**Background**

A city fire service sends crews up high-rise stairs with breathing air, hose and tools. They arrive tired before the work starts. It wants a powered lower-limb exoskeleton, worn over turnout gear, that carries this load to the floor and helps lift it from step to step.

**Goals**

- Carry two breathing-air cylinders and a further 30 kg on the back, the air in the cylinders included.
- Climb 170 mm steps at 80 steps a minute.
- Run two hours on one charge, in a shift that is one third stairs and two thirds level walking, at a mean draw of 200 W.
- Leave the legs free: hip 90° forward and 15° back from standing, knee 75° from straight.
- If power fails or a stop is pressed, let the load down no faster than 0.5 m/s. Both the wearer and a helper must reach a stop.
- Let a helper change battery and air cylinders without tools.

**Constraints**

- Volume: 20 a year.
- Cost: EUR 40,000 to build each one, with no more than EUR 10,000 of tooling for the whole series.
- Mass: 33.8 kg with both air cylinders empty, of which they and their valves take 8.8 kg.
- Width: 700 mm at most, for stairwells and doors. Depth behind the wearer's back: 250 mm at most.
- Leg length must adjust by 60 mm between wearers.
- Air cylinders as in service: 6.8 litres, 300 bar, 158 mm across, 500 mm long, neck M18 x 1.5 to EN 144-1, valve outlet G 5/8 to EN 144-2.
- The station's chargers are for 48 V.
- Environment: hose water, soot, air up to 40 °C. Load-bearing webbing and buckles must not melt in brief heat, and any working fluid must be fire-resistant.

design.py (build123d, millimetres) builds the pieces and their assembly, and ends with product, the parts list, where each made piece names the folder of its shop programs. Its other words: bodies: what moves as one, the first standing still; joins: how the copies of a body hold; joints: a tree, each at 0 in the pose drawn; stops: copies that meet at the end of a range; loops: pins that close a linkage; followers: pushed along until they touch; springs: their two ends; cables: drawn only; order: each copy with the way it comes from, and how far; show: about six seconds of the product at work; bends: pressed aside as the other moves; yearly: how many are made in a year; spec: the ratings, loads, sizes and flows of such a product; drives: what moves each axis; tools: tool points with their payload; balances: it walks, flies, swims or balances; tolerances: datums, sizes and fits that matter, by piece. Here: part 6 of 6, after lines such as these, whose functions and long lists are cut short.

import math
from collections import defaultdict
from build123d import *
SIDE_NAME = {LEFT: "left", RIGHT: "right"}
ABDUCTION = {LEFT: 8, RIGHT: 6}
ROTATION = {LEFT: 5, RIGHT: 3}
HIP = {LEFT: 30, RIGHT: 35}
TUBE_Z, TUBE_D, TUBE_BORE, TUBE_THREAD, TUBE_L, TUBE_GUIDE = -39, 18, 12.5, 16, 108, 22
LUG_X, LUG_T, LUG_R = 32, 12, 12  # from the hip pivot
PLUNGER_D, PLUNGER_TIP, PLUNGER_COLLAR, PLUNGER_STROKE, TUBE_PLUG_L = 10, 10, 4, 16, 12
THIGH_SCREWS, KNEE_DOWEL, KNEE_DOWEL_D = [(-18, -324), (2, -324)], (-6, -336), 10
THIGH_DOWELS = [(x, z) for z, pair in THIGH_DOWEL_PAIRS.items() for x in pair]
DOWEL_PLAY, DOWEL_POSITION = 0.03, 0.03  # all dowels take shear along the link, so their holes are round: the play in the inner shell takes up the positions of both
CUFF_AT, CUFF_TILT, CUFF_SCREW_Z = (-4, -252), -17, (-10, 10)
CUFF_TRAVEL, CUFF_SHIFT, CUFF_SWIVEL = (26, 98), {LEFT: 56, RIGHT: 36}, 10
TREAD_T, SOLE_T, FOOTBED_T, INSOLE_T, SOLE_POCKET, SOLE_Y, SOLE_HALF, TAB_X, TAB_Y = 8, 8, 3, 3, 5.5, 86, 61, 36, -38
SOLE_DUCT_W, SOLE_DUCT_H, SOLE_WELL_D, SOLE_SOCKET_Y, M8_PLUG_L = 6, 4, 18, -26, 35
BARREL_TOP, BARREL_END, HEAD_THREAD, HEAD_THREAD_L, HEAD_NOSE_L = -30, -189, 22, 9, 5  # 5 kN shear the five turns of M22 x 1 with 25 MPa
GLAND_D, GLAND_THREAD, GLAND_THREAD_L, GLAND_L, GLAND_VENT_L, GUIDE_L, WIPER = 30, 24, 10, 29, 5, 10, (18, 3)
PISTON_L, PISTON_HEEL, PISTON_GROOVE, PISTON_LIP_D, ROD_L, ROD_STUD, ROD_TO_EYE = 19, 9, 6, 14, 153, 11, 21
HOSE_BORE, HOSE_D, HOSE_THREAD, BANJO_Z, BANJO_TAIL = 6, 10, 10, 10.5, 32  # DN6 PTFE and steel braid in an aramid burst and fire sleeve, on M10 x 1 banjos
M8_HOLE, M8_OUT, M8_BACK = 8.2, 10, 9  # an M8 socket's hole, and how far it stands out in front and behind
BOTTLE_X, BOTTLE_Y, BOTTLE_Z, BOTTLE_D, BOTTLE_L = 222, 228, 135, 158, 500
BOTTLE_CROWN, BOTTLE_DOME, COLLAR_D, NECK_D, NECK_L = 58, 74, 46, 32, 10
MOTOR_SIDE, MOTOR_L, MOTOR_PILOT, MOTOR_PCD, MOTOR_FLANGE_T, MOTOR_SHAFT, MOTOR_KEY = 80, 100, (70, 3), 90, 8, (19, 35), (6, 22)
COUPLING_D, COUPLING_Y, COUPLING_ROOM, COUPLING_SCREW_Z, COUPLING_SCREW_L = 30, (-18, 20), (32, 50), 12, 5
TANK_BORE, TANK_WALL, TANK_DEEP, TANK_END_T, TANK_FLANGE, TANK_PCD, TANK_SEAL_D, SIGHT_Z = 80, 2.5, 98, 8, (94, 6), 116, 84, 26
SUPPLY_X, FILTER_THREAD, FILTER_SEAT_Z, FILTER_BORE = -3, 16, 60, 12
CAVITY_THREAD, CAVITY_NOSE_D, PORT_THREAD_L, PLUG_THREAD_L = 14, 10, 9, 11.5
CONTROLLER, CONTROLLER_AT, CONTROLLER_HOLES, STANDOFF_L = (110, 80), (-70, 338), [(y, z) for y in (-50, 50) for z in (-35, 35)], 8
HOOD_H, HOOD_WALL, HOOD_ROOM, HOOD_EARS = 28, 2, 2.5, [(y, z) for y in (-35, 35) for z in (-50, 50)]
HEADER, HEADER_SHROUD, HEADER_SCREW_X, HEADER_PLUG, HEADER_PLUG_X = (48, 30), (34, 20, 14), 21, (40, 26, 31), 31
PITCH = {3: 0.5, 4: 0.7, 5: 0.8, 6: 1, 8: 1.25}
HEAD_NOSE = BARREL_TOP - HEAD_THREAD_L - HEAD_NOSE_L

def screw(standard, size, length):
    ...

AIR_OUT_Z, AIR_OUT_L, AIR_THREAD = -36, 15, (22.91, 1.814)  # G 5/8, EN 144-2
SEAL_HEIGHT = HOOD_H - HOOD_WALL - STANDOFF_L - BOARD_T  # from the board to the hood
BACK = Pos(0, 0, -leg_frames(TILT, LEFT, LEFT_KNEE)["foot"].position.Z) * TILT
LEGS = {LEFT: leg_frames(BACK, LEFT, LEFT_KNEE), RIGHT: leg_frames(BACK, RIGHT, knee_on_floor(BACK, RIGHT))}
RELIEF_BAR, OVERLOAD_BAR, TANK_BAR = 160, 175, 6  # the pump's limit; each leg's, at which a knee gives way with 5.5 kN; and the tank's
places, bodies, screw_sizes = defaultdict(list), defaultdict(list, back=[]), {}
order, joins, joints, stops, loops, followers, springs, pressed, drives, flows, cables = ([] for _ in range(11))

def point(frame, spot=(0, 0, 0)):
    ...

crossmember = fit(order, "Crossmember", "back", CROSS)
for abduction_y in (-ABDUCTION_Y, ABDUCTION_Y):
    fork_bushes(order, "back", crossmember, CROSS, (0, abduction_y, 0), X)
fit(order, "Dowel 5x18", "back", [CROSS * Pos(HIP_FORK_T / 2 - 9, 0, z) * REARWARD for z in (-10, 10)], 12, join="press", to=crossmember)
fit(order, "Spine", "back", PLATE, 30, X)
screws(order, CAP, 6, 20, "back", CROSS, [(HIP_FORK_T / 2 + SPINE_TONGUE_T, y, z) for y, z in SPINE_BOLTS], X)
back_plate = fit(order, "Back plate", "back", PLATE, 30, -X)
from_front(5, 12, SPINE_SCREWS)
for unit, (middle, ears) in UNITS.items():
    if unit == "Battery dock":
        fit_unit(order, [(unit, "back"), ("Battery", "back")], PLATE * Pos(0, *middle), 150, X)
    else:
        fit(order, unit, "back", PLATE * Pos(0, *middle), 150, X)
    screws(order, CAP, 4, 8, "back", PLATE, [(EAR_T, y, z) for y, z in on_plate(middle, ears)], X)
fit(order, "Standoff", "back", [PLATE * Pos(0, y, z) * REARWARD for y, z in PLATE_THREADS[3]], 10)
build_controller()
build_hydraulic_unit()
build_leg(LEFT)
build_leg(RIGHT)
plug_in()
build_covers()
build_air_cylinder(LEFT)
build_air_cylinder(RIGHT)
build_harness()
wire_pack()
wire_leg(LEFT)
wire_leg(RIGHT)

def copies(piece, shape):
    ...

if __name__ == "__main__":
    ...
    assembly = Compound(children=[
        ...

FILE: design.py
        *copies("Button screw M6x30", screw(*screw_sizes["Button screw M6x30"])),  # Button screw M6x30
        *copies("Button screw M6x40", screw(*screw_sizes["Button screw M6x40"])),  # Button screw M6x40
        *copies("Cap screw M3x10", screw(*screw_sizes["Cap screw M3x10"])),  # Cap screw M3x10
        *copies("Cap screw M3x6", screw(*screw_sizes["Cap screw M3x6"])),  # Cap screw M3x6
        *copies("Cap screw M4x14", screw(*screw_sizes["Cap screw M4x14"])),  # Cap screw M4x14
        *copies("Cap screw M4x16", screw(*screw_sizes["Cap screw M4x16"])),  # Cap screw M4x16
        *copies("Cap screw M4x25", screw(*screw_sizes["Cap screw M4x25"])),  # Cap screw M4x25
        *copies("Cap screw M4x6", screw(*screw_sizes["Cap screw M4x6"])),  # Cap screw M4x6
        *copies("Cap screw M4x8", screw(*screw_sizes["Cap screw M4x8"])),  # Cap screw M4x8
        *copies("Cap screw M5x16", screw(*screw_sizes["Cap screw M5x16"])),  # Cap screw M5x16
        *copies("Cap screw M5x50", screw(*screw_sizes["Cap screw M5x50"])),  # Cap screw M5x50
        *copies("Cap screw M6x20", screw(*screw_sizes["Cap screw M6x20"])),  # Cap screw M6x20
        *copies("Cap screw M6x35", screw(*screw_sizes["Cap screw M6x35"])),  # Cap screw M6x35
        *copies("Countersunk screw M3x14", screw(*screw_sizes["Countersunk screw M3x14"])),  # Countersunk screw M3x14
        *copies("Countersunk screw M4x12", screw(*screw_sizes["Countersunk screw M4x12"])),  # Countersunk screw M4x12
        *copies("Countersunk screw M5x12", screw(*screw_sizes["Countersunk screw M5x12"])),  # Countersunk screw M5x12
        *copies("Countersunk screw M5x16", screw(*screw_sizes["Countersunk screw M5x16"])),  # Countersunk screw M5x16
        *copies("Countersunk screw M5x30", screw(*screw_sizes["Countersunk screw M5x30"])),  # Countersunk screw M5x30
        *copies("Countersunk screw M6x16", screw(*screw_sizes["Countersunk screw M6x16"])),  # Countersunk screw M6x16
        *copies("Countersunk screw M6x20", screw(*screw_sizes["Countersunk screw M6x20"])),  # Countersunk screw M6x20
    ])

# ---------------------------------------------------------------- the product

AL7075, AL6061, AL5052, STAINLESS = "aluminium 7075-T6", "aluminium 6061-T6", "aluminium 5052-H32", "stainless steel 303"
PIN_STEEL = "alloy steel 42CrMo4"  # as sold, 30 HRC: 5 kN bend the eye pins with 400 MPa
SINTERED = "PA12"  # the flame-retardant grade of this powder
BRIGHT, BLACK, GUNMETAL, COVER, CLOTH = "aluminium", "black anodised", "dark grey anodised", "#303136 paint", "black fabric"
SPONGE = "black rubber"  # the foam is closed-cell silicone sponge
BUSH = "mild steel strip with sintered bronze and PTFE lining"
MOTOR_NAME = "brushless servo motor 48 V 750 W, 80 frame, 2.4 N m at 3000 rpm, 4000 rpm at most, shaft 19 x 35, IP65, with encoder and thermistor"
PUMP_NAME = "gear pump 1.0 cm3, 200 bar, tang drive, with pilot seal, shaft seal for 10 bar and suction strainer"
FAN_NAME = "axial fan 92 x 92 x 25, 24 V, 87 m3/h, IP68"
STOP_NAME = "emergency stop button 16 mm, 30 mm head, twist release, 2 NC, IP65"
SWITCH_NAME = "panel push button 16 mm, latching, flush, 3 A, lit 24 V, IP65"
SOCKET_NAME = "sealed GX aviation connector, 16 mm panel socket, 2 pins, 125 V, 7 A, with panel seal and potted back, IP65 without its plug too"
BATTERY_NAME = "lithium-ion battery pack 48 V 10 Ah, 30 A, IP67, with protection board, thermistor and diode-blocked charging port, on a latching dock with keyed sockets"
BELT_STOP_NAME = "emergency stop pendant with belt clip and guard collar, 30 mm head, twist release, 2 NC, on a steel-braided lead, IP67"
SOUNDER_NAME = "panel buzzer 16 mm, 24 V 20 mA, 90 dB, IP65"
AIR_VALVE_NAME = "breathing-air cylinder valve M18x1.5, 300 bar, with gauge and handwheel"


def thread(male, diameter, pitch, start, end):
    start, end = ([*spot] if isinstance(spot, tuple) else [0, 0, spot] for spot in (start, end))
    return {"male": male, "d": diameter, "pitch": pitch, "from": start, "to": end}


def made(folder, material, finish, **words):
    return {"folder": folder, "material": material, "finish": finish, **words}


def bought(name, material, finish, grams, **words):
    return {"bought": name, "material": material, "finish": finish, "grams": grams, **words}


def shell_tolerances(side):
    """Of a thigh shell that lies on that side of its parting face: the dowel holes are reamed in the set-up that cuts this face, and measured from the knee's dowel."""
    dowels = [[x, side * 5, z] for x, z in (KNEE_DOWEL, *THIGH_DOWELS)]
    return {"general": "ISO 2768-mK", "datums": [[CUFF_AT[0], 0, CUFF_AT[1]], *dowels[:2]], "features": [{"at": spot, "size": "H7", "position": DOWEL_POSITION} for spot in dowels]}


def stride(seconds, turns, **lifted):
    move = {"pump": 720 * turns, "fan": 720 * turns}
    for side, name in SIDE_NAME.items():
        drawn = (ABDUCTION[side], ROTATION[side], HIP[side], *(LEGS[side][joint] for joint in ("knee", "ankle", "roll")), CUFF_SHIFT[side])
        for joint, now, angle in zip(("abduction", "rotation", "hip", "knee", "ankle", "ankle roll", "cuff slider"), drawn, lifted.get(name, drawn)):
            move[f"{name} {joint}"] = round(angle - now, 1)
    return {"move": move, "seconds": seconds}


CAVITY_STUD = thread(True, CAVITY_THREAD, 1.5, 0, -PORT_THREAD_L)
HEADER_THREADS = [thread(False, 3, 0.5, (k * HEADER_SCREW_X, 0, SEAL_HEIGHT), (k * HEADER_SCREW_X, 0, SEAL_HEIGHT - 8)) for k in (-1, 1)]
PUSH_OFF, STAIR, SIDESTEP = (8, 5, 8, 78, 30, 0, 46), (5, 0, 100, 108, 22, 0, 58), (22, 12, 55, 70, 25, 0, 48)

product = {
    "name": "Firefighter's hydraulic lower-limb exoskeleton",
    "yearly": 20,
    "pieces": {
        "Crossmember": made("crossmember", AL7075, GUNMETAL),
        "Spine": made("spine", AL7075, BLACK),
        "Hip buffer": made("hip_buffer", "rubber", "black rubber"),  # polyurethane rubber, 95 Shore A
        "Hip link": made("hip_link", AL7075, BRIGHT),
        "Hip block": made("hip_block", AL7075, BRIGHT, threads=[thread(False, TUBE_THREAD, 1, (LUG_X + LUG_T, 0, TUBE_Z), (LUG_X, 0, TUBE_Z))]),
        "Spring tube": made("spring_tube", AL7075, BLACK, threads=[thread(True, TUBE_THREAD, 1, 0, LUG_T - 2), thread(False, 14, 1.5, TUBE_L, TUBE_L - TUBE_PLUG_L - 2)]),
        "Plunger": made("plunger", STAINLESS, "stainless steel"),
        "Plunger nose": made("plunger_nose", "acetal (POM)", "black plastic"),
        "Hip spring": made("hip_spring", "spring steel", "zinc steel"),
        "Left abduction spring": made("left_abduction_spring", "spring steel", "blackened steel"),
        "Right abduction spring": made("right_abduction_spring", "spring steel", "blackened steel"),
        "Spring arbor": made("spring_arbor", AL6061, GUNMETAL),
        "Hip pin": made("hip_pin", PIN_STEEL, "nickel"),
        "Ankle pin": made("ankle_pin", PIN_STEEL, "nickel"),
        "Joint shaft": made("joint_shaft", STAINLESS, "stainless steel"),
        "Hip shaft": made("hip_shaft", STAINLESS, "stainless steel"),
        "Shaft cap": made("shaft_cap", AL7075, BLACK),
        "Top eye pin": made("top_eye_pin", PIN_STEEL, "nickel"),
        "Low eye pin": made("low_eye_pin", PIN_STEEL, "nickel"),
        "Encoder cap": made("encoder_cap", SINTERED, COVER),
        "Encoder gasket": made("encoder_gasket", "rubber EPDM", "black rubber"),
        "Thigh head": made("thigh_head", AL7075, BRIGHT),
        "Left outer thigh": made("left_outer_thigh", AL7075, BLACK),
        "Left inner thigh": made("left_inner_thigh", AL7075, BLACK),
        "Right outer thigh": made("right_outer_thigh", AL7075, BLACK),
        "Right inner thigh": made("right_inner_thigh", AL7075, BLACK),
        "Hatch lid": made("hatch_lid", AL5052, BLACK),
        "Hatch gasket": made("hatch_gasket", "foam", SPONGE),
        "Cuff block": made("cuff_block", AL7075, BRIGHT),
        "Cuff slider": made("cuff_slider", SINTERED, "black plastic"),
        "Cylinder head": made("cylinder_head", AL7075, BLACK, threads=[thread(True, HEAD_THREAD, 1, HEAD_NOSE + HEAD_NOSE_L + 1, BARREL_TOP - 2)]),
        "Barrel": made("barrel", "stainless steel 304", "stainless steel", threads=[thread(False, HEAD_THREAD, 1, BARREL_TOP, BARREL_TOP - HEAD_THREAD_L + 0.5), thread(True, GLAND_THREAD, 1, BARREL_END, BARREL_END + GLAND_THREAD_L - 1)]),
        "Gland": made("gland", AL7075, BLACK, threads=[thread(False, GLAND_THREAD, 1, GLAND_THREAD_L, 2)]),
        "Piston": made("piston", "phosphor bronze", "bronze", threads=[thread(False, 8, 1, 0, ROD_STUD + 1)]),
        "Piston rod": made("piston_rod", "alloy steel 42CrMo4", "chrome", threads=[thread(True, 8, 1, ROD_STUD, 2)]),
        "Shank": made("shank", AL7075, BLACK),
        "Shank truss": made("shank_truss", AL7075, GUNMETAL),
        "Ankle yoke": made("ankle_yoke", AL7075, BRIGHT),
        "Ankle base": made("ankle_base", AL7075, BRIGHT),
        "Left sole plate": made("left_sole_plate", AL7075, BLACK),
        "Right sole plate": made("right_sole_plate", AL7075, BLACK),
        "Tread": made("tread", "rubber NBR", "black rubber"),
        "Footbed": made("footbed", AL7075, BLACK),
        "Footbed gasket": made("footbed_gasket", "foam", SPONGE),
        "Insole": made("insole", "rubber NBR", "black rubber"),
        "Heel cup": made("heel_cup", SINTERED, COVER),
        "Back plate": made("back_plate", AL7075, BLACK),
        "Lower cover": made("lower_cover", SINTERED, COVER),
        "Upper cover": made("upper_cover", SINTERED, COVER),
        "Cover gasket": made("cover_gasket", "foam", SPONGE),
        "Seam gasket": made("seam_gasket", "foam", SPONGE),
        "Controller hood": made("controller_hood", SINTERED, COVER),
        "Hood gasket": made("hood_gasket", "foam", SPONGE),
        "Ribbed panel": made("ribbed_panel", AL6061, BRIGHT),
        "Switch panel": made("switch_panel", AL5052, BLACK),
        "Saddle": made("saddle", AL6061, BLACK),
        "Saddle liner": made("saddle_liner", "rubber EPDM", "black rubber"),
        "Neck bracket": made("neck_bracket", AL5052, BLACK),
        "Neck gate": made("neck_gate", AL5052, BLACK),
        "Manifold": made("manifold", AL7075, BRIGHT),
        "Tank": made("tank", AL6061, BRIGHT),
        "Controller board": made("controller_board", "FR4", "green"),
        "Leg board": made("leg_board", "FR4", "green"),
        "Encoder board": made("encoder_board", "FR4", "green"),
        "Cuff band": made("cuff_band", AL5052, BRIGHT),
        "Cuff pad": made("cuff_pad", "fabric", CLOTH),
        "Cuff strap": made("cuff_strap", "fabric", CLOTH),
        "Cuff tab": made("cuff_tab", "fabric", CLOTH),
        "Toe strap": made("toe_strap", "fabric", CLOTH),
        "Instep strap": made("instep_strap", "fabric", CLOTH),
        "Instep pad": made("instep_pad", "fabric", CLOTH),
        "Waist pad": made("waist_pad", "fabric", CLOTH),
        "Waist belt": made("waist_belt", "fabric", CLOTH),
        "Shoulder pad": made("shoulder_pad", "fabric", CLOTH),
        "Shoulder tab": made("shoulder_tab", "fabric", CLOTH),
        "Shoulder webbing": made("shoulder_webbing", "fabric", CLOTH),
        "Chest strap": made("chest_strap", "fabric", CLOTH),
        "Back pad": made("back_pad", "fabric", CLOTH),
        "Adjusting belt": made("adjusting_belt", "fabric", CLOTH),
        "Adjusting chest strap": made("adjusting_chest_strap", "fabric", CLOTH),
        "Back cushion": made("back_cushion", "foam", CLOTH),
        "Lumbar cushion": made("lumbar_cushion", "foam", CLOTH),
        "Shoulder cushion": made("shoulder_cushion", "foam", CLOTH),
        "Pelvis cushion": made("pelvis_cushion", "foam", CLOTH),
        "Bearing outer ring": bought("drawn cup needle bearing HK2012, 20 x 26 x 12, 12.2 kN static", "bearing steel", "steel", 12),
        "Bearing inner ring": bought("needle bearing inner ring IR 15 x 20 x 13", "bearing steel", "steel", 14),
        "Thrust washer": bought("ptfe thrust washer 20.2 x 32 x 0.5, glass-filled", "PTFE", "grey plastic", 0.5),
        "Hip bush": bought("wrapped composite bush 12 x 14 x 10", BUSH, "tin-plated steel", 3.1),
        "Hip washer": bought("ptfe thrust washer 12.2 x 22 x 1, glass-filled", "PTFE", "grey plastic", 0.6),
        "Ankle bush": bought("flanged composite bush 10 x 12 x 7, flange 18", BUSH, "tin-plated steel", 2.9),
        "Eye bush": bought("wrapped composite bush 8 x 10 x 12", BUSH, "tin-plated steel", 2.6),
        "Rod guide": bought("wrapped composite bush 12 x 14 x 10", BUSH, "tin-plated steel", 3.1),
        "Plunger bush": bought("wrapped composite bush 10 x 12 x 20", BUSH, "tin-plated steel", 5.3),
        "Dowel 5x18": bought("hardened dowel pin 5 m6 x 18, steel, DIN 6325", "hardened steel", "steel", 2.8),
        "Dowel 5x28": bought("hardened dowel pin 5 m6 x 28, steel, DIN 6325", "hardened steel", "steel", 4.3),
        "Dowel 5x45": bought("hardened dowel pin 5 m6 x 45, steel, DIN 6325", "hardened steel", "steel", 6.9),
        "Dowel 8x40": bought("hardened dowel pin 8 m6 x 40, steel, DIN 6325", "hardened steel", "steel", 15.8),
        "Dowel 8x55": bought("hardened dowel pin 8 m6 x 55, steel, DIN 6325", "hardened steel", "steel", 21.7),
        "Dowel 10x30": bought("hardened dowel pin 10 m6 x 30, steel, DIN 6325", "hardened steel", "steel", 18.5),
        "Set screw M5x5": {"bought": "ISO4026 M5x5"},
        "Set screw M5x8": {"bought": "ISO4026 M5x8"},
        "Pad sleeve 4": bought("aluminium round spacer M5 x 4, plain, outside 8", "aluminium", "aluminium", 0.3),
        "Pad sleeve 8": bought("aluminium round spacer M5 x 8, plain, outside 8", "aluminium", "aluminium", 0.6),
        "Large washer M4": bought("large or penny washer ISO7093 M4, 12 x 1, zinc steel", "mild steel S235", "zinc steel", 0.8),
        "Large washer M5": bought("large or penny washer ISO7093 M5, 15 x 1, zinc steel", "mild steel S235", "zinc steel", 1.2),
        "Large washer M6": bought("large or penny washer ISO7093 M6, 18 x 1.6, zinc steel", "mild steel S235", "zinc steel", 2.8),
        "Lock nut M4": {"bought": "ISO10511 M4"},
        "Lock nut M6": {"bought": "ISO7040 M6"},
        "Rod nut": {"bought": "ISO4035 M8"},
        "Bladder nut": {"bought": "ISO4035 M10x1"},
        "Insert M3": {"bought": "INSERT M3x6"},
        "Insert M4": {"bought": "INSERT M4x8"},
        "Insert M5": {"bought": "INSERT M5x9.5"},
        "E-clip": {"bought": "DIN6799 6"},
        "Board screw": {"bought": "TAPPING 2.2x6.5"},
        "Encoder magnet": {"bought": "MAGNET 6x2.5"},
        "Head seal": bought("ORING 17.5x1.5", "rubber FKM", "black rubber", 0.2),
        "Tank seal": bought("ORING 82x2", "rubber FKM", "black rubber", 1.5),
        "Pump seal": bought("ORING 9x1.5", "rubber FKM", "black rubber", 0.1),
        "Standoff": bought("male-female hexagon standoff M3 x 8 + 5, 5.5 across flats, brass", "brass", "brass", 1.78, threads=[thread(True, 3, 0.5, -0.75, -5), thread(False, 3, 0.5, STANDOFF_L, 2)]),
        "Spring post": bought("shoulder screw 8 x 30, M6, ISO 7379, 12.9", "alloy steel 12.9", "nickel", 19, threads=[thread(True, 6, 1, -2.6, -11)]),
        "Thumb screw": bought("knurled thumb screw M5 x 10, with collar, head 16 x 11.5", STAINLESS, "stainless steel", 12, threads=[thread(True, 5, 0.8, 0, -10)]),
        "Spring plug": bought("screw plug DIN908 M14x1.5, steel, hexagon socket 6", "mild steel S235", "zinc steel", 19, threads=[thread(True, 14, 1.5, 0, -TUBE_PLUG_L)]),
        "Filling plug": bought(f"filling plug M14x1.5 with FKM ring and a relief valve that opens at {TANK_BAR} bar, hexagon socket 6", "mild steel S235", "zinc steel", 16, threads=[CAVITY_STUD]),
        "Port plug": bought("sealing screw plug M10x1 with FKM ring, 400 bar, hexagon socket 5", "mild steel S235", "zinc steel", 7, threads=[thread(True, HOSE_THREAD, 1, 0, -7)]),
        "Hose grommet": bought("slit rubber grommet for a 14 mm hole, 14 x 10, 2 mm panel", "rubber", "black rubber", 1.1),
        "Loom grommet": bought("slit rubber grommet for an 8 mm hole, 8 x 5, 1.5 mm panel", "rubber", "black rubber", 0.5),
        "Hatch grommet": bought("two-hole sealing grommet for a 12 mm hole, leads 3 and 3, 2 mm panel", "silicone", "black rubber", 1.1),
        "Knee grommet": bought("two-hole sealing grommet for a 12 mm hole, leads 3 and 4, 2 mm panel", "silicone", "black rubber", 1.1),
        "Lead bush": bought("cable sealing bush 5.4 x 4 for a 3 mm lead", "silicone", "black rubber", 0.1),
        "Hip tie": bought("coated stainless cable tie 4.6 x 150, ball lock, 900 N", "stainless steel 304", "black paint", 2, flexible=True),
        "Loom tie": bought("cable tie 2.5 x 100, heat-stabilised", "PA6", "black plastic", 0.1, flexible=True),
        "Shank tie": bought("cable tie 3.6 x 100, heat-stabilised", "PA6", "black plastic", 0.3, flexible=True),
        "Bottle band": bought("quick-release band clamp 8 x 0.8 for 160 to 190 mm, coated stainless, with over-centre latch", "stainless steel 304", "black paint", 36, flexible=True),
        "Piston seal": bought("symmetric rod and piston seal 12 x 20 x 5, polyurethane u-cup, 400 bar", "polyurethane rubber, 93 Shore A", "blue rubber", 0.97),
        "Rod wiper": bought("rod wiper 12 x 18 x 3, nitrile rubber on a steel ring", "rubber NBR", "black rubber", 1),
        "Breather": bought("sintered bronze filter disc 4 x 2, 40 um", "sintered bronze", "bronze", 0.15),
        "Rod end body": bought("rod end M8, male, right-hand, bore 8, 10 kN", "zinc steel", "zinc steel", 21.7, threads=[thread(True, 8, 1.25, -42, -17)]),
        "Rod end ball": bought("rod end M8, male, right-hand, bore 8, 10 kN", "bearing steel", "chrome", 10.3),
        "Sole sensor": bought("flat button load cell 26 x 5.5, 2 kN, 5 V bridge with amplifier, IP67", "stainless steel 304", "stainless steel", 18),
        "Sole socket": bought("circular connector M8 A, 4 pins, screw-in M8x0.5, potted leads, IP67", "brass, nickel plated", "nickel", 5, threads=[thread(True, 8, 0.5, 0, SOLE_DUCT_H - SOLE_T), thread(True, 8, 1, 10, 4)]),
        "Sole plug": bought("circular cable plug M8 A, 4 pins, straight, moulded on a braided PUR lead, IP67", "pa66", "black plastic", 4, threads=[thread(False, 8, 1, 4, 10)]),
        "Loom socket": bought("circular connector M8 A, 4 pins, rear-mounted panel socket with seal and potted leads, IP67", "brass, nickel plated", "nickel", 7, threads=[thread(True, 8, 1, 0, M8_OUT)]),
        "Belt socket": bought("circular connector M8 B, 5 pins, rear-mounted panel socket with seal and potted leads, IP67", "brass, nickel plated", "nickel", 7, threads=[thread(True, 8, 1, 0, M8_OUT)]),
        "Fan socket": bought("circular connector M8 A, 3 pins, upright board socket with panel seal, IP67", "brass, nickel plated", "nickel", 8, threads=[thread(True, 8, 1, SEAL_HEIGHT + HOOD_WALL, SEAL_HEIGHT + HOOD_WALL + M8_OUT)]),
        "Socket nut": bought("panel nut M8x1 for circular connectors, 11 across flats", "brass, nickel plated", "nickel", 1.1, threads=[thread(False, 8, 1, 0, 2.5)]),
        "Loom plug": bought("circular cable plug M8 A, 4 pins, straight, moulded on a braided PUR lead, IP67", "pa66", "black plastic", 4, threads=[thread(False, 8, 1, 4, 10)]),
        "Belt plug": bought("circular cable plug M8 B, 5 pins, straight, moulded on a steel-braided lead, IP67", "pa66", "black plastic", 4, threads=[thread(False, 8, 1, 4, 10)]),
        "Fan plug": bought("circular cable plug M8 A, 3 pins, straight, IP67", "pa66", "black plastic", 4, threads=[thread(False, 8, 1, 4, 10)]),
        "Header A": bought("sealed board connector, 23 ways, pitch 4, 5 A, upright, with flange seal, key A, IP67", "PBT-GF30 V0", "black plastic", 24, threads=HEADER_THREADS),
        "Header B": bought("sealed board connector, 23 ways, pitch 4, 5 A, upright, with flange seal, key B, IP67", "PBT-GF30 V0", "grey plastic", 24, threads=HEADER_THREADS),
        "Header plug A": bought("sealed cable plug, 23 ways, crimp contacts, with latch, key A, IP67", "PBT-GF30 V0", "black plastic", 22),
        "Header plug B": bought("sealed cable plug, 23 ways, crimp contacts, with latch, key B, IP67", "PBT-GF30 V0", "grey plastic", 22),
        "Sounder": bought(SOUNDER_NAME, "pa6", "black plastic", 8, threads=[thread(True, 16, 1, 0, -15)]),
        "Sounder nut": bought(SOUNDER_NAME, "pa6", "black plastic", 0.5, threads=[thread(False, 16, 1, -2, -5)]),
        "Motor case": bought(MOTOR_NAME, "aluminium", "black paint", 1850),
        "Motor shaft": bought(MOTOR_NAME, "steel", "steel", 210),
        "Coupling": bought("pump drive coupling 30 x 38, keyed bore 19 with set screw, slot for a 5 mm tang, 10 N m", "steel", "steel", 135,
                           threads=[thread(False, 5, PITCH[5], (COUPLING_D / 2, 0, COUPLING_SCREW_Z), (MOTOR_SHAFT[0] / 2, 0, COUPLING_SCREW_Z))]),
        "Pump case": bought(PUMP_NAME, "aluminium", "aluminium", 420),
        "Pump shaft": bought(PUMP_NAME, "steel", "steel", 20),
        "Check valve": bought("screw-in check valve M8x1, 8 l/min, 350 bar", "steel", "steel", 2, threads=[thread(True, 8, 1, -0.5, -7)]),
        "Bladder": bought("reservoir bladder 0.225 l with M10x1 neck and gas valve, charged to 1.5 bar", "rubber FKM", "black rubber", 45, threads=[thread(True, 10, 1, TANK_END_T - 1, TANK_END_T + 6)]),
        "Level window": bought("oil level window M12x1.5 with seal", "brass", "brass", 12, threads=[thread(True, 12, 1.5, 0, -8)]),
        "Filter": bought("screw-in pressure filter 10 um, M16x1.5, 210 bar, with seals", "stainless steel 304", "stainless steel", 45, threads=[thread(True, FILTER_THREAD, 1.5, 0, -PORT_THREAD_L)]),
        "Relief valve": bought(f"cartridge relief valve M14x1.5, set to {RELIEF_BAR} bar, with seals", "steel", "zinc steel", 62, threads=[CAVITY_STUD]),
        "Overload valve": bought(f"cartridge relief valve M14x1.5, direct acting, 15 l/min, set to {OVERLOAD_BAR} bar, with seals", "steel", "zinc steel", 58, threads=[CAVITY_STUD]),
        "Bypass valve": bought("cartridge solenoid valve 2/2, normally closed, 19 l/min at 3 bar, with make-up check and hand release, M14x1.5, 24 V 8 W, 210 bar, IP67", "steel", "black paint", 165, threads=[CAVITY_STUD]),
        "Servo valve": bought("direct-drive servo valve ISO 10372 size 01, 7 l/min, 210 bar, leakage 0.1 l/min, sprung to 10 % open from the leg's port to tank when dead, 24 V 2.5 W, command 30 mA, with port seals and potted lead, IP65", "stainless steel 304", "stainless steel", 290),
        "Pressure sensor": bought("pressure sensor 0 to 250 bar, M8x1 with seal, 5 V, IP67", "brass", "nickel", 30, threads=[thread(True, 8, 1, 0, -7)]),
        "Oil thermometer": bought("oil temperature sensor NTC 10 k, M10x1 with seal, IP67", "brass", "brass", 18, threads=[thread(True, HOSE_THREAD, 1, 0, -7)]),
        "Banjo fitting": bought("banjo hose end M10x1 for sleeved DN6 PTFE hose, 250 bar, with bonded seals", "steel", "zinc steel", 42, threads=[thread(True, HOSE_THREAD, 1, 0, -7)]),
        "Battery": bought(BATTERY_NAME, "ABS V0", "#27496d plastic", 3300),
        "Battery dock": bought(BATTERY_NAME, "PA6-GF30 V0", "black plastic", 110),
        "Servo drive": bought("brushless servo drive 48 V, 20 A, 40 A peak, CAN, potted, IP67", "aluminium", "aluminium", 380),
        "Fuse holder": bought("sealed twin fuse holder with MIDI fuse 58 V 30 A and blade fuse 58 V 3 A, IP67", "PA6-GF30 V0", "black plastic", 45),
        "Contactor": bought("sealed DC contactor 60 V 50 A, coil 24 V 3 W, IP67", "PA6-GF30 V0", "black plastic", 150),
        "Converter": bought("DC-DC converter 48 V to 24 V 60 W, with enable input, potted, IP67", "aluminium", "aluminium", 110),
        "Fan frame": bought(FAN_NAME, "pbt, glass-filled", "black plastic", 49.9),
        "Fan rotor": bought(FAN_NAME, "pbt, glass-filled, on a steel ring magnet", "dark grey plastic", 34.4),
        "Fan leads": bought(FAN_NAME, "copper wire in pvc", "red and black plastic", 0.18),
        "Stop button body": bought(STOP_NAME, "pa6", "black plastic", 5, threads=[thread(True, 16, 1, -9.5, -0.5)]),
        "Stop button head": bought(STOP_NAME, "pa6", "red plastic", 6),
        "Stop button nut": bought(STOP_NAME, "pa6", "grey plastic", 1.5, threads=[thread(False, 16, 1, -5.9, -2)]),
        "Stop button contacts": bought(STOP_NAME, "pa6", "grey plastic", 5),
        "Belt stop case": bought(BELT_STOP_NAME, "PA6-GF30 V0", "black plastic", 60),
        "Belt stop head": bought(BELT_STOP_NAME, "pa6", "red plastic", 6),
        "Switch body": bought(SWITCH_NAME, "stainless steel 304", "stainless steel", 13.7, threads=[thread(True, 16, 1, 0, -15)]),
        "Switch button": bought(SWITCH_NAME, "stainless steel 304", "blue plastic", 2.3),
        "Switch nut": bought(SWITCH_NAME, "nickel brass", "nickel", 2.4, threads=[thread(False, 16, 1, -2, -5)]),
        "Charging socket shell": bought(SOCKET_NAME, "zinc alloy, nickel plated", "nickel", 9.6, threads=[thread(True, 16, 1, 0, 11.5)]),
        "Charging socket insert": bought(SOCKET_NAME, "phenolic", "black plastic", 1.2),
        "Charging socket pins": bought(SOCKET_NAME, "brass, silver plated", "brass", 0.91),
        "Charging socket nut": bought(SOCKET_NAME, "brass, nickel plated", "nickel", 1.4, threads=[thread(False, 16, 1, 2, 4)]),
        "Buckle 25 socket": bought("metal side-release buckle 25 mm, aluminium with sprung stainless catches, 3 kN", "aluminium", BLACK, 7),
        "Buckle 25 plug": bought("metal side-release buckle 25 mm, aluminium with sprung stainless catches, 3 kN", "aluminium", BLACK, 6.5),
        "Buckle 50 socket": bought("metal side-release buckle 50 mm, aluminium with sprung stainless catches, 5 kN", "aluminium", BLACK, 25),
        "Buckle 50 plug": bought("metal side-release buckle 50 mm, aluminium with sprung stainless catches, 5 kN", "aluminium", BLACK, 23),
        "Cuff ring": bought("welded rectangular ring for 50 mm webbing, wire 4", "stainless steel 304", "stainless steel", 14),
        "Webbing anchor": bought("angled anchor plate for 25 mm webbing, 2.5 thick, hole 5.5, 3 kN", "stainless steel 304", "stainless steel", 21),
        "Air cylinder": bought("carbon-wrapped breathing-air cylinder 6.8 l, 300 bar, M18x1.5", "carbon composite on aluminium", "#b9bec4 paint", 3900, threads=[thread(False, 18, 1.5, -NECK_L, 16)]),
        "Air valve": bought(AIR_VALVE_NAME, "brass", "chrome", 460, threads=[thread(True, 18, 1.5, -NECK_L, 12), thread(False, *AIR_THREAD, (-30, 0, AIR_OUT_Z), (AIR_OUT_L - 30, 0, AIR_OUT_Z))]),
        "Air handwheel": bought(AIR_VALVE_NAME, "PA6", "black plastic", 25),
        "Air coupling": bought("breathing-air hose coupling G 5/8 with hand nut, 300 bar", "brass", "black plastic", 90, threads=[thread(True, *AIR_THREAD, 0, -AIR_OUT_L)]),
        "Air reducer": bought("breathing-air reducer, twin inlet, 300 to 7 bar, with mask coupling", "brass", "black paint", 190),
        **{piece: {"bought": f"{standard} M{size}x{length}"} for piece, (standard, size, length) in screw_sizes.items()},
    },
    "bodies": dict(bodies),
    "joins": joins,
    "tolerances": {f"{name.title()} {shell} thigh": shell_tolerances(side * outward) for side, name in SIDE_NAME.items() for shell, outward in (("outer", 1), ("inner", -1))},
    "joints": joints,
    "stops": stops,
    "loops": loops,
    "followers": followers,
    "springs": springs,
    "bends": pressed,
    "drives": drives,
    "tools": [{"on": "Back plate-1", "at": point(BACK, (BOTTLE_X, 0, BOTTLE_Z + BOTTLE_L / 2)), "payload_kg": 30}],
    "balances": True,
    # 48 V, 20 A (30 A at the relief pressure): battery, 30 A fuse, contactor, servo drive; 4 mm2 cores. The drive feeds the pump motor's phases (40 A peak), and reads its encoder and thermistor.
    #   The pump senses the load: it turns only as fast as keeps its pressure 10 bar over that of the knee that lifts, and stands still while neither does. It is slowed when the oil passes 80 C.
    #   On stairs, 670 N rise 0.17 m 80 times a minute: 152 W, or 2 l/min at 46 bar. With that margin and the valves' leakage the pump gives 2.2 l/min at 56 bar, for 257 W at its shaft and 330 W from the battery.
    #   105 W stay in the oil and 45 W in motor and drive. The 480 Wh last 87 minutes of such climbing, and 2.4 hours at the 200 W of a shift that is one third stairs and two thirds level walking (135 W).
    # 24 V, 2.5 A: the converter, behind a 3 A fuse of its own (0.75 mm2 cores) and switched by the main switch, feeds the controller board, which has three fuses.
    #   0.75 A: the stop circuit, with the contactor's coil (0.13 A) and both servo valves (0.1 A each). 1.5 A: both bypass valves (0.33 A each) and the fan (0.1 A). 1 A: the logic and the sounder.
    #   The stop circuit has two channels, each through one contact of the belt's button and one of the pack's: one cuts the plus of coil and servo valves, the other the coil's return.
    #   A short between the channels blows the fuse; one along a channel leaves the other working, and the controller, which reads both, doesn't start again.
    #   A stop cuts the pump, and no oil is stored under pressure. Each dead servo valve lets its knee yield at 1.1 l/min at most, so that the load sinks no faster than 0.25 m/s on a stair and 0.07 m/s standing;
    #   the controller still opens the bypass valve of a lifted leg, so that the wearer walks on. With no power at all the bypass valves stay shut: the knees yield as slowly, and straighten freely through the make-up checks.
    # 5 V, 1 A, from the controller's step-down converter: a TB6612 gives both servo valves their command (30 mA); the pump's pressure sensor. Each leg's loom has a short-proof 5 V, 0.5 A converter of its own.
    #   Each leg board reads its hip and knee encoders, its cylinder's pressure sensor, and through a resettable 50 mA fuse the heel and toe sensors, so that a crushed lead costs only their signals.
    # 3.3 V, 0.2 A: the microcontrollers, the oil thermometer and the mode switch. One CAN bus joins controller, servo drive and leg boards.
    # The oil is fire-resistant HFD-U, VG 22. A knee that swings at 350 degrees a second draws 8 l/min, which lose 1.9 bar in hose, banjos and bypass valve: the tank keeps its cylinder over 0.7 bar absolute.
    # The two air hoses join the cylinder valves to the reducer; breathing air has nothing to do with the oil or the electrics.
    "cables": cables,
    "order": order,
    "show": [stride(0.6, 1, left=PUSH_OFF), stride(0.9, 2, left=STAIR), stride(0.8, 3), stride(0.6, 4, right=PUSH_OFF), stride(0.9, 5, right=STAIR), stride(0.8, 6), stride(0.8, 7, left=SIDESTEP), stride(0.8, 8)],
    # 25 kg for the exoskeleton, and 4.4 kg for each empty air cylinder with its valve
    "spec": {"grams": 25000 + 2 * 4400, "volts": 48, "watts": 200, "run_hours": 2, "flows": flows,
             "loads": [*({"in": name, "bar": OVERLOAD_BAR} for name in ("Barrel-1", "Barrel-2", "Manifold-1")), {"in": "Tank-1", "bar": TANK_BAR}]},
}
